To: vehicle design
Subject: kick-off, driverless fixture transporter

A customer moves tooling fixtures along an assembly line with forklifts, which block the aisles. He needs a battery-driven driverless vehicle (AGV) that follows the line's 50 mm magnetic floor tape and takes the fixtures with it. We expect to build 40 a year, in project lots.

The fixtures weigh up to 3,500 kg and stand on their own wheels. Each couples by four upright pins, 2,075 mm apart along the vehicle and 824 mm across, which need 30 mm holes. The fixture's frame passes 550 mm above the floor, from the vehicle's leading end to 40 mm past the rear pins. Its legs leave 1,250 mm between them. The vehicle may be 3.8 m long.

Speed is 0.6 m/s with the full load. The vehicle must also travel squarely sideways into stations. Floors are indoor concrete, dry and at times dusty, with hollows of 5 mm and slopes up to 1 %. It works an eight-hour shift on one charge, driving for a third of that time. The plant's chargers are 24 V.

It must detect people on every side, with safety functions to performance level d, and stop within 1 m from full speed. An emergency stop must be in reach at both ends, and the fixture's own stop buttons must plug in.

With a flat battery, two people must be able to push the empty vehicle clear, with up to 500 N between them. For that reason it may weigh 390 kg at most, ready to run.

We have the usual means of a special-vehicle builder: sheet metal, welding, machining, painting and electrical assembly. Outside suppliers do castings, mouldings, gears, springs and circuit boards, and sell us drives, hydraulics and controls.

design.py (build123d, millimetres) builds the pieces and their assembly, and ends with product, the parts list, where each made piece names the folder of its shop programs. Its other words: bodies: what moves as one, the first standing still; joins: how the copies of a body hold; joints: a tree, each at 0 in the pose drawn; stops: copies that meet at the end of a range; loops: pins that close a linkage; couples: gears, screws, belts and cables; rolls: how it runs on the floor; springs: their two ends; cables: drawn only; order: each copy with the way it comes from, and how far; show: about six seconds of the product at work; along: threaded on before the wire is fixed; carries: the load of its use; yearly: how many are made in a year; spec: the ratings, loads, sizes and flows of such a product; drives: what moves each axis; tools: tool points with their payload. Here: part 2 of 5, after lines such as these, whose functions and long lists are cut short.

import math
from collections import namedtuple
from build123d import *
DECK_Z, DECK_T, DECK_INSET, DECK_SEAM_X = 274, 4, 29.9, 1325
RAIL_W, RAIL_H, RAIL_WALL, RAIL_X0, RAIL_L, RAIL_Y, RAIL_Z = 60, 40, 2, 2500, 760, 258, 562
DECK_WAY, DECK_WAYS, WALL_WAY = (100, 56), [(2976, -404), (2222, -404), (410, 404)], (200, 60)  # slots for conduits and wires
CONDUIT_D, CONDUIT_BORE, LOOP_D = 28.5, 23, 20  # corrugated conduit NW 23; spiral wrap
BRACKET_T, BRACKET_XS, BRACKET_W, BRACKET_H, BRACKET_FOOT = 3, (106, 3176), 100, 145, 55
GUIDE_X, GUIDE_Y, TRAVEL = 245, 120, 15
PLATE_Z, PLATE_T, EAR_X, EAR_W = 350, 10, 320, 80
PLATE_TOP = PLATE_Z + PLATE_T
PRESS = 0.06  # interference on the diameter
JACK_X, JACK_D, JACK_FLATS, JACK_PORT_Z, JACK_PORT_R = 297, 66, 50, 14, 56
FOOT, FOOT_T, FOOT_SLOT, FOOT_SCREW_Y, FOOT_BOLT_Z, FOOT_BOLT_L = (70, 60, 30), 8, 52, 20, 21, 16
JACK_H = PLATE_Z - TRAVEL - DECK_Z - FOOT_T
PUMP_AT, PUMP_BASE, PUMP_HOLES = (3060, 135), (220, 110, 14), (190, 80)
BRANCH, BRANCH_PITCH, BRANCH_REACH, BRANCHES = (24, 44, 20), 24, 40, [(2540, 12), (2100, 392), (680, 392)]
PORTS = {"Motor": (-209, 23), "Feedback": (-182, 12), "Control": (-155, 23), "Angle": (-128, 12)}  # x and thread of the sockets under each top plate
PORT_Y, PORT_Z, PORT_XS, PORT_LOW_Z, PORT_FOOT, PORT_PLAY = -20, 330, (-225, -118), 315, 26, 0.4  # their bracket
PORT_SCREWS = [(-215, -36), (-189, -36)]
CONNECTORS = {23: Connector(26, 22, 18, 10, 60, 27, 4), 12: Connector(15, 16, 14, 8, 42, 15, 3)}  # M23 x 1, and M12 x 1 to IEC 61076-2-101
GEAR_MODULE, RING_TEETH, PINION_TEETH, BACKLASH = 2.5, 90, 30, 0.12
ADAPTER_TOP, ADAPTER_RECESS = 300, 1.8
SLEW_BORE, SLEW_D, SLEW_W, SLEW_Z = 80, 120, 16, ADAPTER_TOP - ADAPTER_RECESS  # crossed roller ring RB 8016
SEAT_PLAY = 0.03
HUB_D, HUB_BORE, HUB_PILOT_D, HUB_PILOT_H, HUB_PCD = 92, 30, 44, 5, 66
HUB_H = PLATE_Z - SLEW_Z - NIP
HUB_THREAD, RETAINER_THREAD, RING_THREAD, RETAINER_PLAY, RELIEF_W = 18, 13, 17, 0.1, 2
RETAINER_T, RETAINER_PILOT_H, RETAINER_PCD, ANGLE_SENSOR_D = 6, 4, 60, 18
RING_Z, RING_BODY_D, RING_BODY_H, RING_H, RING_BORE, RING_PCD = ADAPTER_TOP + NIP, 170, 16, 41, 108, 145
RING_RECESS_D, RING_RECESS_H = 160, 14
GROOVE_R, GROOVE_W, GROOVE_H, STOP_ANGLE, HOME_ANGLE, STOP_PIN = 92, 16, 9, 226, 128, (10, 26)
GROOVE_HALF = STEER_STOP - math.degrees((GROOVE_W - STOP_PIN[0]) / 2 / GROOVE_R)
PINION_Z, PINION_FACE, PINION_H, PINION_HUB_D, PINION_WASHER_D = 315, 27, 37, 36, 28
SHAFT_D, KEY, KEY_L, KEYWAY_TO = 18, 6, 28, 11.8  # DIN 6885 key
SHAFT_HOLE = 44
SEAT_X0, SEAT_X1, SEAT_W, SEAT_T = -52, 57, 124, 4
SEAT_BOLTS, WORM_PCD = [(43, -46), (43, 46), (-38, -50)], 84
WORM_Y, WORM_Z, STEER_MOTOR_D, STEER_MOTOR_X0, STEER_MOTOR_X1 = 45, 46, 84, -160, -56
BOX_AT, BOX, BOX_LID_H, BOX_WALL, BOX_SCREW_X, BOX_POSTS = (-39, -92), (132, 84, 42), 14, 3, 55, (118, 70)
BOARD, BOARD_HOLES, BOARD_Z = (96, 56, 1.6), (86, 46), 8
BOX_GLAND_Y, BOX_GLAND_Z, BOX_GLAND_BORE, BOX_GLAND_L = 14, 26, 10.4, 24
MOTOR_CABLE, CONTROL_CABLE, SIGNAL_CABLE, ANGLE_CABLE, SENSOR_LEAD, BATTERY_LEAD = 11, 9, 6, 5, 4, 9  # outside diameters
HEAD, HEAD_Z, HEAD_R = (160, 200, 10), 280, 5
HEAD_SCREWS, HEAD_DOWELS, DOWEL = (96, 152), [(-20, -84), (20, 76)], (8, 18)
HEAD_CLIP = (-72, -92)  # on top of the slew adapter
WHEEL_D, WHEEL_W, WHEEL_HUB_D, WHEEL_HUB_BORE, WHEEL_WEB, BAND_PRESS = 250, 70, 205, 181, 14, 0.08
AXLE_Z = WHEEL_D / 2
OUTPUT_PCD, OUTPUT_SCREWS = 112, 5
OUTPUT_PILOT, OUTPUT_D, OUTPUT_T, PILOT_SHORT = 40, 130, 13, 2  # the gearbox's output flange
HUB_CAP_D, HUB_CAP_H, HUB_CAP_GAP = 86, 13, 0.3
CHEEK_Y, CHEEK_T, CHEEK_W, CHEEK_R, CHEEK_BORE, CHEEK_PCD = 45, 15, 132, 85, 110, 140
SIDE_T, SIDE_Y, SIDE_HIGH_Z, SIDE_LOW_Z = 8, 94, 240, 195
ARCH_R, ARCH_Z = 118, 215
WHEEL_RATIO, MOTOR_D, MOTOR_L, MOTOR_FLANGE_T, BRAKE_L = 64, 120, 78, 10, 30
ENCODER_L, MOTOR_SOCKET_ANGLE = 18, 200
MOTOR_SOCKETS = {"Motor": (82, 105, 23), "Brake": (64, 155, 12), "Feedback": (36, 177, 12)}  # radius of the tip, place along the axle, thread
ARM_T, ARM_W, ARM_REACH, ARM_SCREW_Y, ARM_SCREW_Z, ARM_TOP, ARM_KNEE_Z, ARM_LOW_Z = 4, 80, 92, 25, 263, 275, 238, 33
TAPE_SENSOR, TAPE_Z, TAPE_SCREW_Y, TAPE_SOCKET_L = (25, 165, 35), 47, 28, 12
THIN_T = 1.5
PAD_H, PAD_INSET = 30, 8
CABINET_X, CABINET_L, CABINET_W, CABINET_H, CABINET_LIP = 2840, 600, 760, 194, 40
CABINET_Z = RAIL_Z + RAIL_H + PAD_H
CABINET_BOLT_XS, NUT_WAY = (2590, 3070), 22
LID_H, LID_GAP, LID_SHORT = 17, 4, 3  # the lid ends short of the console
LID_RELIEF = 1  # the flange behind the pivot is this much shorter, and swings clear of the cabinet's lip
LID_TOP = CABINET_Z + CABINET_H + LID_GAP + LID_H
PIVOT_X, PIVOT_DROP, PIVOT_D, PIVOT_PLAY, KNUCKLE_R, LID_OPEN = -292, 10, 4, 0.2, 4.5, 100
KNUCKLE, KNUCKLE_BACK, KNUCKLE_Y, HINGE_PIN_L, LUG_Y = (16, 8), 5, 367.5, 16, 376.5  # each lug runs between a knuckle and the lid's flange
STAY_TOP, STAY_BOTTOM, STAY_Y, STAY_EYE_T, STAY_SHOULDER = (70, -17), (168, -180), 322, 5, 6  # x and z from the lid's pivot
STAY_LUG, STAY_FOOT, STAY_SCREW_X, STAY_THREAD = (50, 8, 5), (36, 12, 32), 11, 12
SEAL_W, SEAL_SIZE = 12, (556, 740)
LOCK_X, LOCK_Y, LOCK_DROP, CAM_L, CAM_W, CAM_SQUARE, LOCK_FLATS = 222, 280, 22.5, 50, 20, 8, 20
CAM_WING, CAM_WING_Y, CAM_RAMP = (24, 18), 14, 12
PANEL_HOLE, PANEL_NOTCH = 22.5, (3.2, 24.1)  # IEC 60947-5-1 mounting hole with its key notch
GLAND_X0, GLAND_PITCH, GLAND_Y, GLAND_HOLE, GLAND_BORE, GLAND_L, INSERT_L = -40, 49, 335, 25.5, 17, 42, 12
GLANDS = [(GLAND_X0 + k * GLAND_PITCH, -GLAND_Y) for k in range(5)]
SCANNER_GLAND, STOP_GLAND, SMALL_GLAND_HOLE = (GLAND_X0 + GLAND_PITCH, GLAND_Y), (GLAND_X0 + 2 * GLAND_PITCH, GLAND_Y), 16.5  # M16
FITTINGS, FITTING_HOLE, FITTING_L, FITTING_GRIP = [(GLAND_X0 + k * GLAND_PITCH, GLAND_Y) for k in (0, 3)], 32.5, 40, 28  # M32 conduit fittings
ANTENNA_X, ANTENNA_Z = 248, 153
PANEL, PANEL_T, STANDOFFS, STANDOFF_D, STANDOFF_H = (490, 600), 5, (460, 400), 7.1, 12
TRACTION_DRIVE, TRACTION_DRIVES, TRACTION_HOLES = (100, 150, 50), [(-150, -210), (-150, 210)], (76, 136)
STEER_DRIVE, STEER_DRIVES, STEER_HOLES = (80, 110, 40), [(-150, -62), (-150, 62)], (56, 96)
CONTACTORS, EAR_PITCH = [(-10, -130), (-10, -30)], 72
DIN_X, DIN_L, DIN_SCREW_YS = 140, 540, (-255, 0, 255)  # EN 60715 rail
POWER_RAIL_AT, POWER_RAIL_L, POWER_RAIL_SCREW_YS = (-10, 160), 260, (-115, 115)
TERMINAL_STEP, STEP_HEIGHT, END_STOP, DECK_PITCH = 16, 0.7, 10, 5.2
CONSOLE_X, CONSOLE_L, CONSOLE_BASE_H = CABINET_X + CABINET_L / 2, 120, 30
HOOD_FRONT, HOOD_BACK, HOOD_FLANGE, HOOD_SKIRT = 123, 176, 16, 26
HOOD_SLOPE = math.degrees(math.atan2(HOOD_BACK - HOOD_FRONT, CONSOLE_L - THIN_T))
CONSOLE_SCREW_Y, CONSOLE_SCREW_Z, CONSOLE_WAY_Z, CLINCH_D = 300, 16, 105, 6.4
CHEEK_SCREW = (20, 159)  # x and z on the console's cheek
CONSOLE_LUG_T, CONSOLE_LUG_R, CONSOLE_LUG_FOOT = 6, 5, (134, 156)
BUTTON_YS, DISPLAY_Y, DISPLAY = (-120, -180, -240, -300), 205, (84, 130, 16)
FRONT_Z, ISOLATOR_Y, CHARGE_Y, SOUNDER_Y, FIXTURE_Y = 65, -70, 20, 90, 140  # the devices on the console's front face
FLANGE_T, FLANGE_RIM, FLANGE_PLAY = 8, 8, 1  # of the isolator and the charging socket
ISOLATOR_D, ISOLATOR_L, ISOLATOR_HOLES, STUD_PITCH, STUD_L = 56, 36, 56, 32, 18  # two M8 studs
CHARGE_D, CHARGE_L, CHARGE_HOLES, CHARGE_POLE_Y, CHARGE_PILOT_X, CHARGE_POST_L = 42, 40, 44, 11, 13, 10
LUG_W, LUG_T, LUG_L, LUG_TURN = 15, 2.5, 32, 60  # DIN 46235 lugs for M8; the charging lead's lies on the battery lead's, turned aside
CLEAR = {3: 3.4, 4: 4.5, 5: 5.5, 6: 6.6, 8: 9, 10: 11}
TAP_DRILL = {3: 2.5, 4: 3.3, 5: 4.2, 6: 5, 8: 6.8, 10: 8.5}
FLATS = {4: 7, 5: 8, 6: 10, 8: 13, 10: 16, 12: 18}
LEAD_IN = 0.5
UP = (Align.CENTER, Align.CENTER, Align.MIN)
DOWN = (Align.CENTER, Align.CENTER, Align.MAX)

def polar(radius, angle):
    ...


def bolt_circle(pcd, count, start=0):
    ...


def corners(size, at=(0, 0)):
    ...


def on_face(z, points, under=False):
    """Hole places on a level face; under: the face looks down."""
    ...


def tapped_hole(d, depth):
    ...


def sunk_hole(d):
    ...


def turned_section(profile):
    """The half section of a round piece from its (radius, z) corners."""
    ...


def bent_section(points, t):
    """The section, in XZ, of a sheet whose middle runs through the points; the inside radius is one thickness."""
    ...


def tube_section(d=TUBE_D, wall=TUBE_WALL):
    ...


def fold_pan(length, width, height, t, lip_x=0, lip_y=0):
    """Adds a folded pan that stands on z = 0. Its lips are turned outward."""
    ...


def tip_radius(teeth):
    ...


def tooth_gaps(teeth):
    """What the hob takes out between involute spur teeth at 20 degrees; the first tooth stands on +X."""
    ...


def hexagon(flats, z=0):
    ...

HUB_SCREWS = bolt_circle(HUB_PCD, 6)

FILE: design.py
def make_port_bracket():
    """Its foot lies under z = 0. Its four sockets part the module from its trunk."""
    (x0, x1), t = PORT_XS, THIN_T
    with BuildPart() as bracket:
        section = bent_section([(PORT_Y - PORT_FOOT, -t / 2), (PORT_Y, -t / 2), (PORT_Y, PORT_LOW_Z - PLATE_Z)], t)
        extrude(Pos((x0 + x1) / 2, 0) * section.rotate(Axis.Z, 90), (x1 - x0) / 2, both=True)
        with on_face(0, PORT_SCREWS):
            Hole(CLEAR[5] / 2)
        for x, size in PORTS.values():
            with Locations(Plane.XZ), Locations((x, PORT_Z - PLATE_Z)):
                Hole((size + PORT_PLAY) / 2)
    return bracket.part


def make_port_socket(size):
    """It is put through the panel from behind, so it comes out with its lead. z = 0 bears on the panel; the keyed contact insert is left out"""
    kind = CONNECTORS[size]
    with BuildPart() as socket:
        Cylinder(kind.d / 2, kind.back, align=DOWN)
        chamfer(socket.edges().filter_by(GeomType.CIRCLE).sort_by(Axis.Z)[0], 2)
        Cylinder(size / 2, kind.nose, align=UP)
    return socket.part


def make_round_plug(size, length=None):
    """z = 0 meets the socket's tip; the coupling nut lies below it, the cable's gland on top."""
    kind = CONNECTORS[size]
    r, top = kind.d / 2, (length or kind.plug) - kind.grip
    with BuildPart() as plug:
        revolve(turned_section([(0, 0), (size / 2, 0), (size / 2, -kind.grip), (r, -kind.grip), (r, 5), (r - 1, 5), (r - 1, top - 8), (r - 3, top), (0, top)]), Axis.Z)
    return plug.part


def make_jack_foot():
    """A cradle; the bolt in its outer wall clamps the cylinder against the inner one."""
    with BuildPart() as foot:
        Box(*FOOT, align=UP)
        with Locations((0, 0, FOOT_T)):
            Box(FOOT_SLOT, *FOOT[1:], align=UP, mode=Mode.SUBTRACT)
        with on_face(0, [(0, -FOOT_SCREW_Y), (0, FOOT_SCREW_Y)]):
            Hole(3)
        with Locations(Location((-FOOT[0] / 2, 0, FOOT_BOLT_Z), (0, -90, 0))):
            Hole(4, FOOT[0] / 2)
    return foot.part


def make_jack_body():
    """Its port looks toward +Y."""
    with BuildPart() as body:
        Cylinder(JACK_D / 2, JACK_H - 3, align=UP)
        chamfer(body.edges().filter_by(GeomType.CIRCLE).sort_by(Axis.Z)[-1], 3)
        Box(JACK_FLATS, JACK_D, JACK_H, align=UP, mode=Mode.INTERSECT)
        with Locations(Location((0, 0, JACK_PORT_Z), (-90, 0, 0))):
            Cylinder(8, JACK_PORT_R - 12, align=UP)
            Cylinder(5, JACK_PORT_R, align=UP)
        revolve(turned_section([(0, 5), (19.03, 5), (19.03, 11 + 2 * TRAVEL), (16.03, 11 + 2 * TRAVEL), (16.03, JACK_H), (0, JACK_H)]), Axis.Z, mode=Mode.SUBTRACT)
    return body.part


def make_jack_plunger():
    with BuildPart() as plunger:
        revolve(turned_section([(0, 5), (19, 5), (19, 11), (16, 11), (16, JACK_H), (0, JACK_H)]), Axis.Z)
    return plunger.part


def make_hand_pump():
    """Base, oil tank, piston with its rocker and lever socket, and the outlet toward the modules."""
    with BuildPart() as pump:
        with BuildSketch():
            RectangleRounded(*PUMP_BASE[:2], 8)
            with Locations(*corners(PUMP_HOLES)):
                Circle(CLEAR[8] / 2, mode=Mode.SUBTRACT)
        extrude(amount=PUMP_BASE[2])
        with Locations((-22, 0)):
            Cylinder(50, 46, align=UP)
            Cylinder(41, 200, align=UP)
            Cylinder(24, 212, align=UP)
        with Locations((-88, 0)):
            Cylinder(17, 75, align=UP)
            Cylinder(8, 140, align=UP)
        with Locations(Location((-84, 0, 150), (0, -25, 0))):
            Box(62, 30, 24)
            Cylinder(13, 62, rotation=(0, -90, 0), align=UP)
        with Locations(Location((-100, 0, 32), (0, -90, 0))):
            Cylinder(7, 34, align=UP)
        with Locations((48, 0)):
            Box(60, 56, 34, align=UP)
    return pump.part


def make_hose_branch():
    """One inlet toward +x, two outlets toward -x."""
    with BuildPart() as branch:
        Box(*BRANCH, align=UP)
        for y, turn in ((0, 90), (-BRANCH_PITCH / 2, -90), (BRANCH_PITCH / 2, -90)):
            with Locations(Location((0, y, BRANCH[2] / 2), (0, turn, 0))):
                Cylinder(7.5, BRANCH_REACH, align=UP)
                Cylinder(9, 22, align=UP)
    return branch.part


# ================================================================ steering
RETAINER_SCREWS = bolt_circle(RETAINER_PCD, 6, 30)
RING_SCREWS = bolt_circle(RING_PCD, 6, 30)
WORM_SCREWS = bolt_circle(WORM_PCD, 3)


def make_slew_hub():
    """z = 0 bears under the top plate. The spigot ends just short of the bearing's face, so that the retainer grips."""
    pilot, seat, shoulder, c = (HUB_PILOT_D - SEAT_PLAY) / 2, (SLEW_BORE - SEAT_PLAY) / 2, SLEW_Z + SLEW_W - PLATE_Z, LEAD_IN
    with BuildPart() as hub:
        revolve(turned_section([(HUB_BORE / 2, HUB_PILOT_H), (pilot - c, HUB_PILOT_H), (pilot, HUB_PILOT_H - c), (pilot, RELIEF_W), (pilot - c, RELIEF_W), (pilot - c, 0),
                                (HUB_D / 2, 0), (HUB_D / 2, shoulder), (seat, shoulder), (seat, 1 - HUB_H), (seat - 1, -HUB_H), (HUB_BORE / 2 + c, -HUB_H), (HUB_BORE / 2, c - HUB_H)]), Axis.Z)
        with on_face(0, HUB_SCREWS):
            tapped_hole(8, HUB_THREAD)
        with on_face(-HUB_H, RETAINER_SCREWS, under=True):
            tapped_hole(6, RETAINER_THREAD)
    return hub.part


def make_slew_retainer():
    pilot, top, c = (HUB_BORE - RETAINER_PLAY) / 2, RETAINER_T + RETAINER_PILOT_H, LEAD_IN
    with BuildPart() as retainer:
        revolve(turned_section([(0, 0), (HUB_D / 2, 0), (HUB_D / 2, RETAINER_T), (pilot, RETAINER_T), (pilot, top - c), (pilot - c, top), (0, top)]), Axis.Z)
        Hole(ANGLE_SENSOR_D / 2)
        with on_face(0, RETAINER_SCREWS, under=True):
            sunk_hole(6)
    return retainer.part


def make_slew_inner_ring():
    with BuildPart() as ring:
        revolve(turned_section([(SLEW_BORE / 2, 0), (49, 0), (49, 4), (53, 8), (49, 12), (49, SLEW_W), (SLEW_BORE / 2, SLEW_W)]), Axis.Z)
        chamfer(ring.edges().filter_by(GeomType.CIRCLE).group_by(SortBy.RADIUS)[0], 0.6)
    return ring.part


def make_slew_outer_ring():
    with BuildPart() as ring:
        revolve(turned_section([(49.05, 0), (SLEW_D / 2, 0), (SLEW_D / 2, SLEW_W), (49.05, SLEW_W), (49.05, 12), (53.05, 8), (49.05, 4)]), Axis.Z)
        chamfer(ring.edges().filter_by(GeomType.CIRCLE).group_by(SortBy.RADIUS)[-1], 0.6)
    return ring.part


def make_ring_gear():
    """Gear and bearing housing in one. The groove in its top takes the stop pin; its end is the centre mark."""
    with BuildPart() as gear:
        Cylinder(RING_BODY_D / 2, RING_BODY_H, align=UP)
        with Locations((0, 0, RING_BODY_H)):
            Cylinder(tip_radius(RING_TEETH), RING_H - RING_BODY_H, align=UP)
        Hole(RING_BORE / 2)
        with Locations(Rot(180, 0, 0)):
            CounterSinkHole(SLEW_D / 2, SLEW_D / 2 + LEAD_IN, SLEW_Z + SLEW_W - RING_Z, 90)
        with Locations((0, 0, RING_H)):
            Hole(RING_RECESS_D / 2, RING_RECESS_H)
        with BuildSketch(Plane.XY.offset(RING_H)):
            SlotArc(CenterArc((0, 0), GROOVE_R, STOP_ANGLE - GROOVE_HALF, 2 * GROOVE_HALF, mode=Mode.PRIVATE), GROOVE_W)
        extrude(amount=GROOVE_H, dir=(0, 0, -1), mode=Mode.SUBTRACT)
        with on_face(0, RING_SCREWS, under=True):
            Hole(4, RING_THREAD)
            Hole(TAP_DRILL[8] / 2)
        extrude(tooth_gaps(RING_TEETH), RING_H, dir=(0, 0, 1), mode=Mode.SUBTRACT)
    return gear.part


def make_pinion():
    with BuildPart() as pinion:
        Cylinder(tip_radius(PINION_TEETH), PINION_FACE, align=UP)
        Cylinder(PINION_HUB_D / 2, PINION_H, align=UP)
        with Locations((0, 0, PINION_H)):
            CounterSinkHole(SHAFT_D / 2, SHAFT_D / 2 + LEAD_IN, counter_sink_angle=90)
        Box(KEYWAY_TO, KEY, PINION_H, align=(Align.MIN, Align.CENTER, Align.MIN), mode=Mode.SUBTRACT)
        extrude(tooth_gaps(PINION_TEETH), PINION_FACE, dir=(0, 0, 1), mode=Mode.SUBTRACT)
    return pinion.part


def make_pinion_washer():
    with BuildPart() as washer:
        Cylinder(PINION_WASHER_D / 2, BRACKET_T, align=UP)
        Hole(CLEAR[6] / 2)
    return washer.part


def make_key():
    with BuildPart() as key:
        with BuildSketch(Plane.YZ):
            SlotOverall(KEY_L, KEY - 0.02, rotation=90)
        extrude(amount=KEY)
    return key.part


def gearmotor_seat_section():
    with BuildSketch() as outline:
        with Locations(((SEAT_X0 + SEAT_X1) / 2, 0)):
            RectangleRounded(SEAT_X1 - SEAT_X0, SEAT_W, 6)
        Circle(SHAFT_HOLE / 2, mode=Mode.SUBTRACT)
        with Locations(*SEAT_BOLTS):
            SlotOverall(CLEAR[8] + 2, CLEAR[8], mode=Mode.SUBTRACT)
    return outline.sketch


def make_gearmotor_seat():
    """Its slots set the backlash of the steering gears."""
    with BuildPart() as seat:
        extrude(gearmotor_seat_section(), SEAT_T)
        with on_face(0, WORM_SCREWS, under=True):
            sunk_hole(5)
    return seat.part


def make_worm_housing():
    """z = 0 is its foot, the Z axis its output; the worm lies along X."""
    with BuildPart() as housing:
        revolve(turned_section([(0, 14), (44, 14), (44, 62), (41, 65), (26, 65), (24, 71), (12, 71), (12, 68), (0, 68)]), Axis.Z)
        with Locations(*WORM_SCREWS):
            Cylinder(8, 66, align=UP)
        with on_face(66, WORM_SCREWS):
            Cylinder(4.5, 3.5, align=UP)  # the cover's screws
        with Locations((0, 0, 65)), PolarLocations(32, 6, 30):
            Box(17, 3, 4, align=UP)  # its ribs
        with Locations((0, 0, 68)):
            Hole(6, 4)
        Cylinder(20, 14, align=UP)
        with Locations(Plane((STEER_MOTOR_X1, WORM_Y, WORM_Z), x_dir=(0, 1, 0), z_dir=(1, 0, 0))):
            Box(88, 88, 6, align=UP)
            with Locations(*corners((70, 70))):
                Cylinder(4.5, 10, align=UP)  # the motor's screws
            Cone(38, 20, 22, align=UP)
            Cylinder(19, 84, align=UP)
            Cylinder(10, 76, align=UP, mode=Mode.SUBTRACT)
        revolve(turned_section([(0, 0), (12.03, 0), (12.03, WORM_Z - 7.05), (36, WORM_Z - 7.05), (36, WORM_Z + 7.05), (12.03, WORM_Z + 7.05), (12.03, 62), (0, 62)]), Axis.Z, mode=Mode.SUBTRACT)
        with on_face(0, WORM_SCREWS, under=True):
            Hole(2.5, 15)
    return housing.part


SHAFT_END = PINION_Z + 0.5 - PLATE_TOP - SEAT_T
KEY_Z = PINION_Z + PINION_H / 2 - PLATE_TOP - SEAT_T
KEY_X = SHAFT_D / 2 - 3.5


def make_worm_wheel():
    r, shoulder = (SHAFT_D - 0.02) / 2, PINION_Z + PINION_H - PLATE_TOP - SEAT_T
    with BuildPart() as wheel:
        revolve(turned_section([(0, SHAFT_END), (r - LEAD_IN, SHAFT_END), (r, SHAFT_END + LEAD_IN), (r, shoulder), (12, shoulder), (12, WORM_Z - 7), (35, WORM_Z - 7),
                                (35, WORM_Z + 7), (12, WORM_Z + 7), (12, 61), (0, 61)]), Axis.Z)
        with BuildSketch(Plane.YZ.offset(KEY_X)), Locations((0, KEY_Z)):
            SlotOverall(KEY_L, KEY - 0.02, rotation=90)
        extrude(amount=KEY, mode=Mode.SUBTRACT)
        with Locations((0, 0, SHAFT_END)):
            Hole(3, 16)
    return wheel.part


def make_steering_stator():
    """Along Z from its flange face, with the encoder under the end cover."""
    r, length = STEER_MOTOR_D / 2, STEER_MOTOR_X1 - STEER_MOTOR_X0
    with BuildPart() as stator:
        revolve(turned_section([(5.03, 0), (r, 0), (r, 70), (r - 1, 70), (r - 1, length - 3), (r - 4, length), (0, length), (0, 90), (5.03, 90), (5.03, 70.05), (28, 70.05), (28, 9.95), (5.03, 9.95)]), Axis.Z)
        with Locations(Plane((*polar(r - 2, -77), 59), z_dir=(*polar(1, -77), 0))):
            Cylinder(6, 5, align=UP)  # the lead's grommet
    return stator.part


def make_steering_rotor():
    with BuildPart() as rotor:
        revolve(turned_section([(0, -72), (9, -72), (9, -40), (5, -40), (5, 10), (27.5, 10), (27.5, 70), (5, 70), (5, 88), (0, 88)]), Axis.Z)
    return rotor.part


def make_home_sensor():
    with BuildPart() as sensor:
        Cylinder(6, 80, align=UP)
    return sensor.part


def make_sensor_plug():
    with BuildPart() as plug:
        Cylinder(7.5, 28, align=UP)
        with Locations((0, 0, 21)):
            Cylinder(5.5, 28, rotation=(0, 90, 0), align=UP)
    return plug.part


def make_angle_sensor():
    with BuildPart() as sensor:
        Cylinder(ANGLE_SENSOR_D / 2, 36, align=UP)
    return sensor.part


def make_angle_magnet():
    with BuildPart() as magnet:
        Cylinder(5, HEAD[2], align=UP)
        extrude(hexagon(FLATS[10]), -4)
    return magnet.part


BOX_GLANDS = [(-1, -BOX_GLAND_Y), (-1, BOX_GLAND_Y), (1, -BOX_GLAND_Y), (1, BOX_GLAND_Y)]


def make_junction_box():
    length, width, height = BOX
    with BuildPart() as box:
        with BuildSketch():
            RectangleRounded(length, width, 5)
        extrude(amount=height)
        with BuildSketch(Plane.XY.offset(BOX_WALL)):
            RectangleRounded(length - 2 * BOX_WALL, width - 2 * BOX_WALL, 2)
            with Locations(*corners(BOX_POSTS)):
                Rectangle(11, 11, mode=Mode.SUBTRACT)
        extrude(amount=height, mode=Mode.SUBTRACT)
        with Locations(*corners(BOARD_HOLES)):
            Cylinder(3.5, BOARD_Z, align=UP)
        with on_face(BOARD_Z, corners(BOARD_HOLES)):
            Hole(1.5, BOARD_Z - 1)
        with on_face(height, corners(BOX_POSTS)):
            Hole(2, 14)
        with Locations((-BOX_SCREW_X, 0), (BOX_SCREW_X, 0)):
            Hole(CLEAR[4] / 2)
        with Locations(Plane.YZ), Locations((-BOX_GLAND_Y, BOX_GLAND_Z), (BOX_GLAND_Y, BOX_GLAND_Z)):
            Hole(8.15)
    return box.part


def make_junction_lid():
    length, width, _ = BOX
    with BuildPart() as lid:
        with BuildSketch():
            RectangleRounded(length, width, 5)
        extrude(amount=BOX_LID_H)
        fillet(lid.edges().group_by(Axis.Z)[-1], 2)
        with BuildSketch():
            RectangleRounded(length - 2 * BOX_WALL, width - 2 * BOX_WALL, 2)
            with Locations(*corners(BOX_POSTS)):
                Rectangle(11, 11, mode=Mode.SUBTRACT)
        extrude(amount=BOX_LID_H - BOX_WALL, mode=Mode.SUBTRACT)
        with on_face(BOX_LID_H, corners(BOX_POSTS)):
            CounterBoreHole(CLEAR[4] / 2, 4.3, 4)
    return lid.part


def make_module_board():
    with BuildPart() as board:
        with BuildSketch():
            Rectangle(*BOARD[:2])
            with Locations(*corners(BOARD_HOLES)):
                Circle(1.6, mode=Mode.SUBTRACT)
        extrude(amount=BOARD[2])
    return board.part


# ================================================================ carrier and wheel
CHEEK_SCREWS, MOTOR_SCREWS = bolt_circle(CHEEK_PCD, 4), bolt_circle(CHEEK_PCD, 4, 45)
WHEEL_SCREWS = bolt_circle(OUTPUT_PCD, OUTPUT_SCREWS, 90)


def make_slew_adapter():
    """Centres on the bearing's outer ring and clamps it into the ring gear."""
    with BuildPart() as adapter:
        with BuildSketch():
            RectangleRounded(*HEAD[:2], HEAD_R)
        extrude(amount=HEAD[2])
        with Locations((0, 0, HEAD[2])):
            CounterBoreHole(RING_BORE / 2, SLEW_D / 2, ADAPTER_RECESS)
        with on_face(0, RING_SCREWS, under=True):
            sunk_hole(8)
        for d, points in ((8, corners(HEAD_SCREWS)), (DOWEL[0] - 0.02, HEAD_DOWELS), (5, [HEAD_CLIP])):
            with on_face(0, points):
                Hole(d / 2)
    return adapter.part


def make_carrier_head():
    with BuildPart() as head:
        with BuildSketch():
            RectangleRounded(*HEAD[:2], HEAD_R)
        extrude(amount=HEAD[2])
        for d, points in ((CLEAR[8], corners(HEAD_SCREWS)), (DOWEL[0] + 0.05, HEAD_DOWELS), (10, [(0, 0)])):
            with on_face(0, points):
                Hole(d / 2)
    return head.part


def cheek_section():
    with BuildSketch() as outline:
        Circle(CHEEK_R)
        Rectangle(CHEEK_W, HEAD_Z - AXLE_Z, align=(Align.CENTER, Align.MIN))
    return outline.sketch


def make_carrier_cheek():
    """The origin is on the wheel's axis, y is up; the gearbox bears on z = CHEEK_T."""
    with BuildPart() as cheek:
        extrude(cheek_section(), CHEEK_T)
        with Locations((0, 0, CHEEK_T)):
            CounterSinkHole(CHEEK_BORE / 2, CHEEK_BORE / 2 + LEAD_IN, counter_sink_angle=90)
        with on_face(0, CHEEK_SCREWS + MOTOR_SCREWS):
            Hole(CLEAR[8] / 2)
    return cheek.part


def make_carrier_side():
    """x lies along the wheel's axis, y = 0 is under the head."""
    high, low = SIDE_HIGH_Z - HEAD_Z, SIDE_LOW_Z - HEAD_Z
    with BuildPart() as side:
        with BuildSketch():
            Polygon((-SIDE_Y, 0), (-SIDE_Y, high / 2), (20 - SIDE_Y, high), (CHEEK_Y - 5, high), (CHEEK_Y - 5, low), (SIDE_Y - 12, low), (SIDE_Y, low + 12), (SIDE_Y, 0), align=None)
        extrude(amount=SIDE_T)
        with on_face(0, [(y, ARM_SCREW_Z - HEAD_Z) for y in (-ARM_SCREW_Y, ARM_SCREW_Y)]):
            Hole(3)
    return side.part


def make_carrier_arch():
    with BuildPart() as arch:
        with BuildSketch():
            with Locations((0, ARCH_Z - AXLE_Z)):
                Rectangle(CHEEK_W, HEAD_Z - ARCH_Z, align=(Align.CENTER, Align.MIN))
            Circle(ARCH_R, mode=Mode.SUBTRACT)
        extrude(amount=SIDE_T)
    return arch.part


# The wheel drive's pieces are built along Z, which is the wheel's axis; z = 0 is the middle of the tread.
WEB_Z = WHEEL_WEB - WHEEL_W / 2
MOTOR_Z = CHEEK_Y + CHEEK_T
BRAKE_Z = MOTOR_Z + MOTOR_L


def motor_socket(name):
    """The tip of a socket on the motor, its brake or its encoder, with z pointing out."""
    radius, z, _ = MOTOR_SOCKETS[name]
    return Plane((*polar(radius, MOTOR_SOCKET_ANGLE), z), z_dir=(*polar(1, MOTOR_SOCKET_ANGLE), 0)).location


def add_motor_socket(name):
    size = MOTOR_SOCKETS[name][2]
    with Locations(motor_socket(name)):
        Cylinder(size / 2, CONNECTORS[size].nose + 8, align=DOWN)


def make_gearbox_housing():
    pilot, face = (CHEEK_BORE - SEAT_PLAY) / 2, WEB_Z + OUTPUT_T + 1
    with BuildPart() as housing:
        revolve(turned_section([(45.03, face), (60, face), (60, CHEEK_Y - 14), (80, CHEEK_Y - 14), (80, CHEEK_Y), (pilot, CHEEK_Y), (pilot, MOTOR_Z - 6), (pilot - 1, MOTOR_Z - 5),
                                (14.03, MOTOR_Z - 5), (14.03, 30.05), (50, 30.05), (50, -0.05), (45.03, -0.05)]), Axis.Z)
        with on_face(CHEEK_Y, CHEEK_SCREWS + MOTOR_SCREWS):
            Hole(4, 14)
    return housing.part


def make_gearbox_output():
    pilot, tip = (OUTPUT_PILOT - SEAT_PLAY) / 2, PILOT_SHORT - WHEEL_W / 2
    with BuildPart() as output:
        revolve(turned_section([(0, tip), (pilot - 1, tip), (pilot, tip + 1), (pilot, WEB_Z), (OUTPUT_D / 2, WEB_Z), (OUTPUT_D / 2, WEB_Z + OUTPUT_T), (45, WEB_Z + OUTPUT_T),
                                (45, 0), (49, 0), (49, 24), (8, 24), (8, 5), (0, 5)]), Axis.Z)
        with on_face(WEB_Z, WHEEL_SCREWS):
            Hole(4, OUTPUT_T)
        with Locations((0, 0, tip)):
            Hole(3, 14)
    return output.part


def make_gearbox_sun():
    with BuildPart() as sun:
        revolve(turned_section([(0, 6), (7.5, 6), (7.5, 25), (18, 25), (18, 30), (14, 30), (14, MOTOR_Z - 4.95), (16, MOTOR_Z - 4.95), (16, MOTOR_Z - 3.5),
                                (7.5, MOTOR_Z - 3.5), (7, MOTOR_Z - 4), (7, 32), (0, 32)]), Axis.Z)
        with Locations((0, 0, 32)):
            Box(9.3, 5, 30, align=(Align.MIN, Align.CENTER, Align.MIN), mode=Mode.SUBTRACT)
    return sun.part


def make_traction_stator():
    r, pilot = MOTOR_D / 2, (CHEEK_BORE - SEAT_PLAY) / 2
    with BuildPart() as stator:
        with BuildSketch(Plane.XY.offset(MOTOR_Z)):
            for angle in (45, -45):
                SlotCenterToCenter(CHEEK_PCD, 22, rotation=angle)
            with Locations(*MOTOR_SCREWS):
                Circle(CLEAR[8] / 2, mode=Mode.SUBTRACT)
        extrude(amount=MOTOR_FLANGE_T)
        revolve(turned_section([(0, MOTOR_Z - 3), (pilot - LEAD_IN, MOTOR_Z - 3), (pilot, MOTOR_Z - 2.5), (pilot, MOTOR_Z), (r, MOTOR_Z), (r, BRAKE_Z - 3), (r - 3, BRAKE_Z), (0, BRAKE_Z)]), Axis.Z)
        add_motor_socket("Motor")
        Hole(7.03)
        with Locations((0, 0, MOTOR_Z + MOTOR_L / 2)):
            Cylinder(36, MOTOR_L - 23.9, mode=Mode.SUBTRACT)
    return stator.part


def make_traction_rotor():
    with BuildPart() as rotor:
        revolve(turned_section([(0, 33), (6.5, 33), (6.99, 33.5), (6.99, MOTOR_Z + 12), (35.5, MOTOR_Z + 12), (35.5, BRAKE_Z - 12), (6.99, BRAKE_Z - 12), (6.99, BRAKE_Z + 1),
                                (38, BRAKE_Z + 1), (38, BRAKE_Z + 6), (4, BRAKE_Z + 6), (4, BRAKE_Z + BRAKE_L + 8), (0, BRAKE_Z + BRAKE_L + 8)]), Axis.Z)
        with Locations((0, 0, 35)):
            Box(9, 4.98, 18, align=(Align.MIN, Align.CENTER, Align.MIN))
    return rotor.part


def make_traction_brake():
    with BuildPart() as brake:
        revolve(turned_section([(40, BRAKE_Z), (50, BRAKE_Z), (50, BRAKE_Z + BRAKE_L - 2), (48, BRAKE_Z + BRAKE_L), (5, BRAKE_Z + BRAKE_L), (5, BRAKE_Z + 6.3), (40, BRAKE_Z + 6.3)]), Axis.Z)
        add_motor_socket("Brake")
    return brake.part


def make_brake_lever():
    with BuildPart() as lever:
        with BuildSketch(Plane.XY.offset(BRAKE_Z + BRAKE_L)):
            Circle(46)
            Circle(30, mode=Mode.SUBTRACT)
            split(bisect_by=Plane.YZ)
            with Locations((55, 0)):
                SlotOverall(44, 20)
            with Locations((67, 0)):
                Circle(3.5, mode=Mode.SUBTRACT)
        extrude(amount=3)
    return lever.part


def make_traction_encoder():
    z = BRAKE_Z + BRAKE_L
    with BuildPart() as encoder:
        revolve(turned_section([(4.05, z), (22, z), (22, z + ENCODER_L - 2), (20, z + ENCODER_L), (0, z + ENCODER_L), (0, z + 9), (4.05, z + 9)]), Axis.Z)
        add_motor_socket("Feedback")
    return encoder.part


def make_wheel_hub():
    r, half, pilot, c = (WHEEL_HUB_D + BAND_PRESS) / 2, WHEEL_W / 2, OUTPUT_PILOT / 2, LEAD_IN
    with BuildPart() as hub:
        revolve(turned_section([(pilot, -half), (r, -half), (r, half - 2), (r - 1, half), (WHEEL_HUB_BORE / 2 + 1, half), (WHEEL_HUB_BORE / 2, half - 1),
                                (WHEEL_HUB_BORE / 2, WEB_Z + 4), (WHEEL_HUB_BORE / 2 - 4, WEB_Z), (pilot + c, WEB_Z), (pilot, WEB_Z - c)]), Axis.Z)
        with on_face(0, WHEEL_SCREWS):
            Hole(CLEAR[8] / 2)
    return hub.part


def make_drive_tyre():
    with BuildPart() as tyre:
        extrude(tube_section(WHEEL_D, (WHEEL_D - WHEEL_HUB_D) / 2), WHEEL_W / 2, both=True)
        fillet(tyre.edges().filter_by(GeomType.CIRCLE).group_by(SortBy.RADIUS)[-1], 8)
    return tyre.part


def make_hub_cap():
    """Its boss centres in the wheel and bears on the gearbox's pilot; its rim stands just clear of the wheel."""
    r, boss, c = HUB_CAP_D / 2, (OUTPUT_PILOT - RETAINER_PLAY) / 2, LEAD_IN
    with BuildPart() as cap:
        revolve(turned_section([(0, -PILOT_SHORT), (boss - c, -PILOT_SHORT), (boss, c - PILOT_SHORT), (boss, HUB_CAP_GAP), (r, HUB_CAP_GAP), (r, HUB_CAP_H - 2), (r - 2, HUB_CAP_H), (0, HUB_CAP_H)]), Axis.Z)
        Hole(CLEAR[6] / 2)
    return cap.part


def make_sensor_arm():
    """x = 0 bears on the carrier's side, z = 0 is the floor."""
    t = ARM_T
    with BuildPart() as arm:
        extrude(bent_section([(-t / 2, ARM_TOP), (-t / 2, ARM_KNEE_Z), (t / 2 - ARM_REACH, ARM_KNEE_Z), (t / 2 - ARM_REACH, ARM_LOW_Z)], t), ARM_W / 2, both=True)
        with Locations(Plane.YZ):
            with Locations((-ARM_SCREW_Y, ARM_SCREW_Z), (ARM_SCREW_Y, ARM_SCREW_Z)):
                Hole(CLEAR[6] / 2)
            with Locations((-TAPE_SCREW_Y, TAPE_Z), (TAPE_SCREW_Y, TAPE_Z)):
                Hole(CLEAR[5] / 2)
    return arm.part


def make_tape_sensor():
    with BuildPart() as sensor:
        Box(*TAPE_SENSOR, align=(Align.MAX, Align.CENTER, Align.CENTER))
        fillet(sensor.edges().filter_by(Axis.Y), 2)
        with Locations((-TAPE_SENSOR[0] / 2, 0)):
            Cylinder(6, TAPE_SENSOR[2] / 2 + TAPE_SOCKET_L, align=UP)
        with Locations(Plane.YZ), Locations((-TAPE_SCREW_Y, 0), (TAPE_SCREW_Y, 0)):
            Hole(CLEAR[5] / 2)
    return sensor.part

# ================================================================ cabinet
CABINET_BOLTS = [(x - CABINET_X, y) for x in CABINET_BOLT_XS for y in (-RAIL_Y, RAIL_Y)]
CONSOLE_SCREWS = [(y, CONSOLE_SCREW_Z) for y in (-CONSOLE_SCREW_Y, CONSOLE_SCREW_Y)]
DRIVE_SCREWS = [p for places, holes in ((TRACTION_DRIVES, TRACTION_HOLES), (STEER_DRIVES, STEER_HOLES)) for at in places for p in corners(holes, at)[::3]]
EAR_SCREWS = [(x, y + side * EAR_PITCH / 2) for x, y in CONTACTORS for side in (-1, 1)]
DIN_SCREWS = [(DIN_X, y) for y in DIN_SCREW_YS] + [(POWER_RAIL_AT[0], POWER_RAIL_AT[1] + y) for y in POWER_RAIL_SCREW_YS]
DEVICE_EAR_T = 4
STAY_FACE_Y = STAY_Y + STAY_SHOULDER / 2
STAY_SCREWS = [(PIVOT_X + STAY_BOTTOM[0] + x, side * (STAY_FACE_Y + STAY_FOOT[1] / 2)) for side in (-1, 1) for x in (-STAY_SCREW_X, STAY_SCREW_X)]
STAY_PIN_H = LID_TOP - PIVOT_DROP + STAY_BOTTOM[1] - CABINET_Z - THIN_T
STAY_L = math.dist(STAY_TOP, STAY_BOTTOM)
STAY_STROKE = math.dist(polar(math.hypot(*STAY_TOP), math.degrees(math.atan2(*STAY_TOP[::-1])) + LID_OPEN), STAY_BOTTOM) - STAY_L


def make_cabinet_pad():
    with BuildPart() as pad:
        Box(RAIL_L - PAD_INSET, RAIL_W, PAD_H, align=(Align.MIN, Align.CENTER, Align.MIN))
        with on_face(0, [(x - RAIL_X0 - PAD_INSET, 0) for x in CABINET_BOLT_XS]):
            Hole(CLEAR[8] / 2)
    return pad.part


def make_cabinet():
    """Floor and side walls, with lips turned inward; the end walls are welded in."""
    wall, top = (CABINET_W - THIN_T) / 2, CABINET_H - THIN_T / 2
    half = [(wall, THIN_T / 2), (wall, top), (CABINET_W / 2 - CABINET_LIP, top)]
    with BuildPart() as cabinet:
        extrude(bent_section([(-y, z) for y, z in half[::-1]] + half, THIN_T).rotate(Axis.Z, 90), CABINET_L / 2, both=True)
        for d, points in ((CLEAR[8], CABINET_BOLTS), (GLAND_HOLE, GLANDS), (SMALL_GLAND_HOLE, [SCANNER_GLAND, STOP_GLAND]), (FITTING_HOLE, FITTINGS), (STANDOFF_D, corners(STANDOFFS)), (CLEAR[5], STAY_SCREWS)):
            with on_face(0, points):
                Hole(d / 2, 2 * THIN_T)
        with Locations(Plane.XZ.offset(CABINET_W / 2)), Locations((ANTENNA_X, ANTENNA_Z)):
            Hole(CLEAR[6] / 2, 2 * THIN_T)
    return cabinet.part


def make_cabinet_front():
    """x = 0 is its outer face; its lip stops short of the side lips."""
    t = THIN_T
    with BuildPart() as wall:
        with BuildSketch(Plane.YZ), Locations((0, (CABINET_H - t) / 2)):
            RectangleRounded(CABINET_W - 2 * t, CABINET_H - 3 * t, t)
        extrude(amount=-t)
        extrude(bent_section([(-t / 2, t), (-t / 2, CABINET_H - t / 2), (-CABINET_LIP, CABINET_H - t / 2)], t), CABINET_W / 2 - CABINET_LIP - 0.5, both=True)
    return wall.part


def make_cabinet_back():
    with BuildPart() as wall:
        add(make_cabinet_front())
        with BuildSketch(Plane.YZ):
            with Locations(*CONSOLE_SCREWS):
                Circle(CLEAR[5] / 2)
            with Locations((0, CONSOLE_WAY_Z)):
                SlotOverall(*WALL_WAY)
        extrude(amount=-THIN_T, mode=Mode.SUBTRACT)
    return wall.part


def make_lid():
    """Built upside down: z = 0 is its outer face."""
    lock_x, pivot_x = LOCK_X + LID_SHORT / 2, PIVOT_X + LID_SHORT / 2
    with BuildPart() as lid:
        fold_pan(CABINET_L - LID_SHORT, CABINET_W, LID_H, THIN_T)
        with Locations((-(CABINET_L - LID_SHORT) / 2, 0, LID_H)):
            Box(2 * THIN_T, CABINET_W, LID_RELIEF, align=DOWN, mode=Mode.SUBTRACT)
        with BuildSketch():
            with Locations((lock_x, -LOCK_Y), (lock_x, LOCK_Y)):
                Circle(PANEL_HOLE / 2)
            with Locations((lock_x, 0)):
                Rectangle(LOCK_FLATS + 0.4, CABINET_W, mode=Mode.INTERSECT)
        extrude(amount=THIN_T, mode=Mode.SUBTRACT)
        with Locations(Plane.XZ), Locations((pivot_x, PIVOT_DROP)):
            Hole(PIVOT_D / 2 + 0.15)
    return lid.part


def make_lid_knuckle():
    """The origin is the lid's pivot. It is welded under the lid, and holds the pin that passes through the flange and the whole of the lug."""
    with BuildPart() as knuckle:
        with Locations((-KNUCKLE_BACK, 0, -KNUCKLE_R)):
            Box(*KNUCKLE, KNUCKLE_R + PIVOT_DROP - THIN_T, align=(Align.MIN, Align.CENTER, Align.MIN))
        with Locations(Plane.XZ):
            Hole(PIVOT_D / 2 - 0.01)
    return knuckle.part


def make_hinge_lug():
    """The origin is the lid's pivot; the open lid's edge swings in under the arm."""
    foot = PIVOT_DROP - LID_H - LID_GAP
    with BuildPart() as lug:
        with BuildSketch():
            Circle(KNUCKLE_R)
            Polygon((0, -KNUCKLE_R), (12, -KNUCKLE_R), (12, foot), (60, foot), (60, foot + 4), (26, KNUCKLE_R), (0, KNUCKLE_R), align=None)
        extrude(amount=DECK_T)
        Hole((PIVOT_D + PIVOT_PLAY) / 2)
    return lug.part


def make_stay_lug():
    """The origin is the gas spring's pin; its long edge is welded under the lid."""
    length, boss, t = STAY_LUG
    height = PIVOT_DROP - THIN_T - STAY_TOP[1]
    with BuildPart() as lug:
        with BuildSketch():
            Circle(boss)
            Polygon((-boss, 0), (boss, 0), (length / 2, height - 4), (length / 2, height), (-length / 2, height), (-length / 2, height - 4), align=None)
        extrude(amount=t)
        Hole(2.5)
    return lug.part


def make_stay_foot():
    with BuildPart() as foot:
        Box(*STAY_FOOT, align=UP)
        with on_face(0, [(-STAY_SCREW_X, 0), (STAY_SCREW_X, 0)], under=True):
            tapped_hole(5, STAY_THREAD)
        with Locations(Plane.XZ), Locations((0, STAY_PIN_H)):
            Hole(2.5)
    return foot.part


def make_stay_rod():
    """The gas spring lies along Z from the rod's eye, as it is with the lid shut."""
    piston = 40 + STAY_STROKE
    with BuildPart() as rod:
        revolve(turned_section([(0, 5), (2.5, 5), (2.5, 12), (3, 12), (3, piston), (6.45, piston), (6.45, piston + 6), (0, piston + 6)]), Axis.Z)
        with Locations(Plane.XZ):
            Cylinder(6.5, STAY_EYE_T)
            Hole(3.05)
    return rod.part


def make_stay_tube():
    end = STAY_L - 12
    with BuildPart() as tube:
        revolve(turned_section([(3.03, 30), (7.5, 30), (7.5, end), (2.4, end), (2.4, STAY_L - 5), (0, STAY_L - 5), (0, end - 2), (6.5, end - 2), (6.5, 40), (3.03, 40)]), Axis.Z)
        with Locations(Plane.XZ), Locations((0, STAY_L)):
            Cylinder(6.5, STAY_EYE_T)
            Hole(3.05)
    return tube.part


def make_shoulder_screw():
    """z = 0 is the shoulder that bears on the work."""
    with BuildPart() as screw:
        revolve(turned_section([(0, -9.5), (2.5, -9.5), (2.5, 0), (3, 0), (3, STAY_SHOULDER), (5, STAY_SHOULDER), (5, STAY_SHOULDER + 4.5), (0, STAY_SHOULDER + 4.5)]), Axis.Z)
        extrude(hexagon(3, STAY_SHOULDER + 4.5), -2.5, mode=Mode.SUBTRACT)
    return screw.part


def make_lid_seal():
    # The strip is 28 high when free; it is drawn as the lid squeezes it, by 30 %
    with BuildPart() as seal:
        with BuildSketch():
            RectangleRounded(*SEAL_SIZE, SEAL_W + 4)
            offset(amount=-SEAL_W, mode=Mode.SUBTRACT)
        extrude(amount=LID_H + LID_GAP - THIN_T)
    return seal.part


def make_lock_barrel():
    with BuildPart() as barrel:
        revolve(turned_section([(6.03, -LOCK_DROP + 1.05), (11, -LOCK_DROP + 1.05), (11, 0), (15, 0), (14, 4), (8.03, 4), (8.03, -4.05), (6.03, -4.05)]), Axis.Z)
        with Locations((-LOCK_FLATS / 2 - 1, 0), (LOCK_FLATS / 2 + 1, 0)):
            Box(2, PANEL_HOLE, LOCK_DROP, align=DOWN, mode=Mode.SUBTRACT)
    return barrel.part


def make_lock_spindle():
    with BuildPart() as spindle:
        revolve(turned_section([(0, -LOCK_DROP), (8, -LOCK_DROP), (8, 1 - LOCK_DROP), (6, 1 - LOCK_DROP), (6, -4), (8, -4), (8, 0), (3, 0), (3, 3), (0, 3)]), Axis.Z)
        Box(11, 2.5, 3, align=UP)
        with Locations((0, 0, -LOCK_DROP)):
            Box(CAM_SQUARE - 0.2, CAM_SQUARE - 0.2, BRACKET_T - 0.2, align=DOWN)
            Hole(2.5, 10)
    return spindle.part


def make_lock_cam():
    """The wing on its leading side is bent down: it runs in under the cabinet's lip while the lid still stands 3 high, and draws the lid shut."""
    t, (out, down) = BRACKET_T, polar(CAM_WING[1], CAM_RAMP)
    with BuildPart() as cam:
        with BuildSketch() as strap:
            with Locations(((CAM_L - CAM_W / 2) / 2, 0)):
                Rectangle(CAM_L + CAM_W / 2, CAM_W)
            fillet(strap.vertices().filter_by(lambda v: v.X < 0 or v.Y > 0), 6)
            Rectangle(CAM_SQUARE, CAM_SQUARE, mode=Mode.SUBTRACT)
        extrude(amount=-t)
        wing = bent_section([(0, -t / 2), (CAM_WING_Y, -t / 2), (CAM_WING_Y + out, -t / 2 - down)], t)
        extrude(Pos(CAM_L - CAM_WING[0] / 2, 0) * wing.rotate(Axis.Z, -90), CAM_WING[0] / 2, both=True)
    return cam.part


def make_gland(thread=25, flats=30, bore=GLAND_BORE, length=GLAND_L):
    """Its thread points to -z."""
    with BuildPart() as gland:
        Cylinder(thread / 2, 10, align=DOWN)
        extrude(hexagon(flats), length / 7)
        Cylinder(flats * 0.42, length, align=UP)
        extrude(hexagon(flats, length * 0.3), length * 0.5)
        Hole(bore / 2)
    return gland.part


def make_gland_insert(bore, *cables):
    """What a gland's nut squeezes onto its cables; without any it is a blanking plug."""
    with BuildPart() as insert:
        Cylinder((bore + PRESS) / 2, INSERT_L, align=DOWN)
        for k, d in enumerate(cables):
            with Locations(((k - (len(cables) - 1) / 2) * (d + 1), 0)):
                Hole(d / 2)
    return insert.part


def make_conduit_fitting():
    """Its thread points to -z; the conduit latches into the socket at the other end."""
    with BuildPart() as fitting:
        Cylinder(16, 10, align=DOWN)
        extrude(hexagon(36), 8)
        Cylinder(17.5, FITTING_L, align=UP)
        with Locations((0, 0, FITTING_L)):
            CounterBoreHole(CONDUIT_BORE / 2 + 1, CONDUIT_D / 2 + 0.1, FITTING_GRIP)
    return fitting.part


def make_thin_nut(thread, flats, height):
    with BuildPart() as nut:
        extrude(hexagon(flats), height)
        Hole(thread / 2)
    return nut.part


def make_antenna():
    """z = 0 is the cabinet's wall; the rod stands along y."""
    with BuildPart() as antenna:
        Cylinder(3, 10, align=DOWN)
        Cylinder(6.5, 34, align=UP)
        revolve(Pos(0, -7, 30) * Rot(-90, 0, 0) * turned_section([(0, 0), (7, 0), (7, 75), (4.5, 90), (3, 187), (0, 187)]), Axis((0, 0, 30), (0, 1, 0)))
    return antenna.part


def make_mounting_plate():
    with BuildPart() as plate:
        with BuildSketch():
            RectangleRounded(*PANEL, 6)
        extrude(amount=PANEL_T)
        with on_face(0, corners(STANDOFFS)):
            Hole(CLEAR[5] / 2)
        with on_face(0, DRIVE_SCREWS + EAR_SCREWS + DIN_SCREWS):
            Hole(2)
    return plate.part


def make_motor_drive(size, holes):
    """Base plate, cover and the terminal strip along its +x edge."""
    with BuildPart() as drive:
        Box(*size[:2], DEVICE_EAR_T, align=UP)
        with Locations((-9, 0)):
            Box(size[0] - 18, size[1] - 28, size[2], align=UP)
        Box(size[0], size[1] - 36, size[2] / 2, align=UP)
        with Locations(*corners(holes)):
            Hole(CLEAR[4] / 2)
    return drive.part


def make_eared_device(size, studs):
    """A contactor or fuse holder with two fixing ears and two power studs on top."""
    with BuildPart() as device:
        with BuildSketch():
            SlotCenterToCenter(EAR_PITCH, 16, rotation=90)
        extrude(amount=DEVICE_EAR_T)
        Box(*size, align=UP)
        with Locations((-studs / 2, 0), (studs / 2, 0)):
            Cylinder(4, size[2] + 16, align=UP)
        with Locations((0, -EAR_PITCH / 2), (0, EAR_PITCH / 2)):
            Hole(CLEAR[4] / 2)
    return device.part


def make_din_rail(length, screw_ys):
    with BuildPart() as rail:
        with BuildSketch(Plane.XZ):
            Polygon((0, 0), (13.5, 0), (13.5, 6.5), (17.5, 6.5), (17.5, 7.5), (12.5, 7.5), (12.5, 1), (0, 1), align=None)
            mirror(about=Plane.YZ)
        extrude(amount=length / 2, both=True)
        with on_face(0, [(0, y) for y in screw_ys]):
            Hole(CLEAR[4] / 2)
    return rail.part


def make_rail_device(length, width, height, ways=()):
    """A housing that clips on the 35 mm rail, with a terminal step at each end. ways: the widths of a strip's terminals, which lie between two end stops."""
    step_x, step_z = length / 2 - TERMINAL_STEP, height * STEP_HEIGHT
    with BuildPart() as device:
        with BuildSketch(Plane.XZ):
            Polygon((0, 7.5), (17.5, 7.5), (17.5, 6.5), (17, 6.5), (18, 4), (length / 2, 4), (length / 2, step_z), (step_x, step_z), (step_x, height), (0, height), align=None)
            mirror(about=Plane.YZ)
        extrude(amount=width / 2, both=True)
        if ways:
            with Locations(*[(0, END_STOP - width / 2 + sum(ways[:k]), step_z - 2) for k in range(len(ways) + 1)]):
                Box(length, 0.6, height, align=UP, mode=Mode.SUBTRACT)
    return device.part


# ================================================================ console
HOOD_LINE = [(THIN_T / 2, HOOD_BACK - HOOD_FLANGE), (THIN_T / 2, HOOD_BACK), (CONSOLE_L - THIN_T / 2, HOOD_FRONT), (CONSOLE_L - THIN_T / 2, -HOOD_SKIRT)]
DESK = Location((CONSOLE_L / 2, 0, (HOOD_BACK + HOOD_FRONT) / 2), (0, HOOD_SLOPE, 0)) * Pos(0, 0, THIN_T / 2)
FRONT = Location((CONSOLE_L, 0, FRONT_Z), (0, 90, 0))
FLANGE_SCREWS = corners((ISOLATOR_HOLES,) * 2, (0, ISOLATOR_Y)) + corners((CHARGE_HOLES,) * 2, (0, CHARGE_Y))
STUDS = [(0, -STUD_PITCH / 2), (0, STUD_PITCH / 2)]  # the battery's side, the load's


def make_console_hood():
    """With its cheeks it is a cover: four screws out, it lifts off with its devices."""
    with BuildPart() as hood:
        extrude(bent_section(HOOD_LINE, THIN_T), CABINET_W / 2 - THIN_T, both=True)
        for face, ys in ((DESK, (0, *BUTTON_YS, DISPLAY_Y)), (FRONT, (SOUNDER_Y, FIXTURE_Y))):
            with Locations(face), Locations(*[(0, y) for y in ys]):
                Hole(PANEL_HOLE / 2, 2 * THIN_T)
                Box(PANEL_NOTCH[1] - PANEL_HOLE / 2, PANEL_NOTCH[0], 4 * THIN_T, align=(Align.MAX, Align.CENTER, Align.CENTER), mode=Mode.SUBTRACT)
        for d, points in ((ISOLATOR_D + FLANGE_PLAY, [(0, ISOLATOR_Y)]), (CHARGE_D + FLANGE_PLAY, [(0, CHARGE_Y)]), (CLEAR[4], FLANGE_SCREWS)):
            with Locations(FRONT), Locations(*points):
                Hole(d / 2, 2 * THIN_T)
        with Locations(Plane.YZ.offset(CONSOLE_L)), Locations(*[(y, z - CONSOLE_BASE_H) for y, z in CONSOLE_SCREWS]):
            Hole(CLEAR[5] / 2, 2 * THIN_T)
    return hood.part


def make_console_cheek():
    with BuildPart() as cheek:
        with BuildSketch() as outline:
            Polygon((0, 0), (CONSOLE_L, 0), (CONSOLE_L, HOOD_FRONT + 0.5), (0, HOOD_BACK + 1.2), align=None)
            fillet(outline.vertices().filter_by(lambda v: v.Y > 1), 2 * THIN_T)
        extrude(amount=THIN_T)
        with Locations(CHEEK_SCREW):
            Hole(CLEAR[5] / 2)
    return cheek.part


def make_console_lug():
    """Welded to the cabinet's back, inside a cheek; x and y are the cheek's."""
    (x, y), (low, high), r = CHEEK_SCREW, CONSOLE_LUG_FOOT, CONSOLE_LUG_R
    with BuildPart() as lug:
        with BuildSketch():
            Polygon((0, low), (2 * r, low), (x + r, y - 2 * r), (x + r, y), (x - r, y), (x - 2 * r, high), (0, high), align=None)
            with Locations(CHEEK_SCREW):
                Circle(r)
        extrude(amount=CONSOLE_LUG_T)
        with Locations(CHEEK_SCREW):
            Hole(2.5)
    return lug.part


def make_console_base():
    """It stays on the cabinet; the hood's skirt laps over its front wall."""
    with BuildPart() as base:
        fold_pan(CONSOLE_L - THIN_T, CABINET_W, CONSOLE_BASE_H, THIN_T)
        with Locations(Plane.YZ), Locations(*CONSOLE_SCREWS):
            Hole(CLINCH_D / 2)
    return base.part


def add_panel_key():
    """The key under a device's head; it lies in the hole's notch, and keeps the device from turning."""
    Box(PANEL_NOTCH[1] - PANEL_HOLE / 2 - 0.3, PANEL_NOTCH[0] - 0.3, THIN_T - 0.1, align=(Align.MAX, Align.CENTER, Align.MAX))


def make_panel_device(head):
    """A 22 mm panel device; head: the (radius, z) corners of what stands above the panel."""
    with BuildPart() as device:
        revolve(turned_section([(0, -42), (11, -42), (11, 0), *head, (0, head[-1][1])]), Axis.Z)
        add_panel_key()
    return device.part


def flange_section(holes):
    with BuildSketch() as flange:
        RectangleRounded(holes + 2 * FLANGE_RIM, holes + 2 * FLANGE_RIM, FLANGE_RIM)
        with Locations(*corners((holes, holes))):
            Circle(CLEAR[4] / 2, mode=Mode.SUBTRACT)
    return flange.sketch


def make_isolator():
    """Its body passes through the panel and its flange is screwed to it. A barrier stands between the two studs."""
    with BuildPart() as isolator:
        extrude(flange_section(ISOLATOR_HOLES), FLANGE_T)
        Cylinder(ISOLATOR_D / 2, ISOLATOR_L, align=DOWN)
        with Locations((0, 0, -ISOLATOR_L)):
            Box(44, 3, STUD_L + 2, align=DOWN)
            with Locations(*STUDS):
                Cylinder(4, STUD_L, align=DOWN)
        with Locations((0, 0, FLANGE_T)):
            Cylinder(26, 6, align=UP)
            Box(50, 12, 26, align=UP)
    return isolator.part


def make_cable_lug():
    """z = 0 bears on the terminal; the lead is crimped into the barrel, along x."""
    with BuildPart() as lug:
        with BuildSketch():
            Circle(LUG_W / 2)
            Rectangle(LUG_L / 2, LUG_W, align=(Align.MIN, Align.CENTER))
        extrude(amount=LUG_T)
        with Locations(Location((LUG_L, 0, BATTERY_LEAD / 2 + 0.2), (0, 90, 0))):
            Cylinder(BATTERY_LEAD / 2, LUG_L / 2 + 2, align=DOWN)
        Hole(4.2)
    return lug.part


def make_charging_socket():
    """Behind the panel: two power terminals, and those of the pilot contacts and of the plug switch. In front: the collar under its sprung flap."""
    with BuildPart() as socket:
        extrude(flange_section(CHARGE_HOLES), FLANGE_T)
        Cylinder(CHARGE_D / 2, CHARGE_L, align=DOWN)
        with Locations((0, 0, -CHARGE_L)):
            with Locations((0, -CHARGE_POLE_Y), (0, CHARGE_POLE_Y)):
                Cylinder(5, CHARGE_POST_L, align=DOWN)
            with Locations((-CHARGE_PILOT_X, 0), (CHARGE_PILOT_X, 0)):
                Box(6, 10, CHARGE_POST_L, align=DOWN)
        revolve(turned_section([(0, FLANGE_T), (21, FLANGE_T), (21, 26), (23, 26), (23, 30), (20, 32), (0, 32)]), Axis.Z)
        with Locations((-24, 0, 27)):
            Cylinder(4, 20, rotation=(90, 0, 0))
    return socket.part


def make_display():
    with BuildPart() as display:
        with BuildSketch():
            RectangleRounded(*DISPLAY[:2], 4)
        extrude(amount=DISPLAY[2])
        Cylinder(11, 42, align=DOWN)
        add_panel_key()
        with Locations((0, 0, DISPLAY[2])):
            Box(DISPLAY[0] - 24, DISPLAY[1] - 30, 1, align=DOWN, mode=Mode.SUBTRACT)
    return display.part
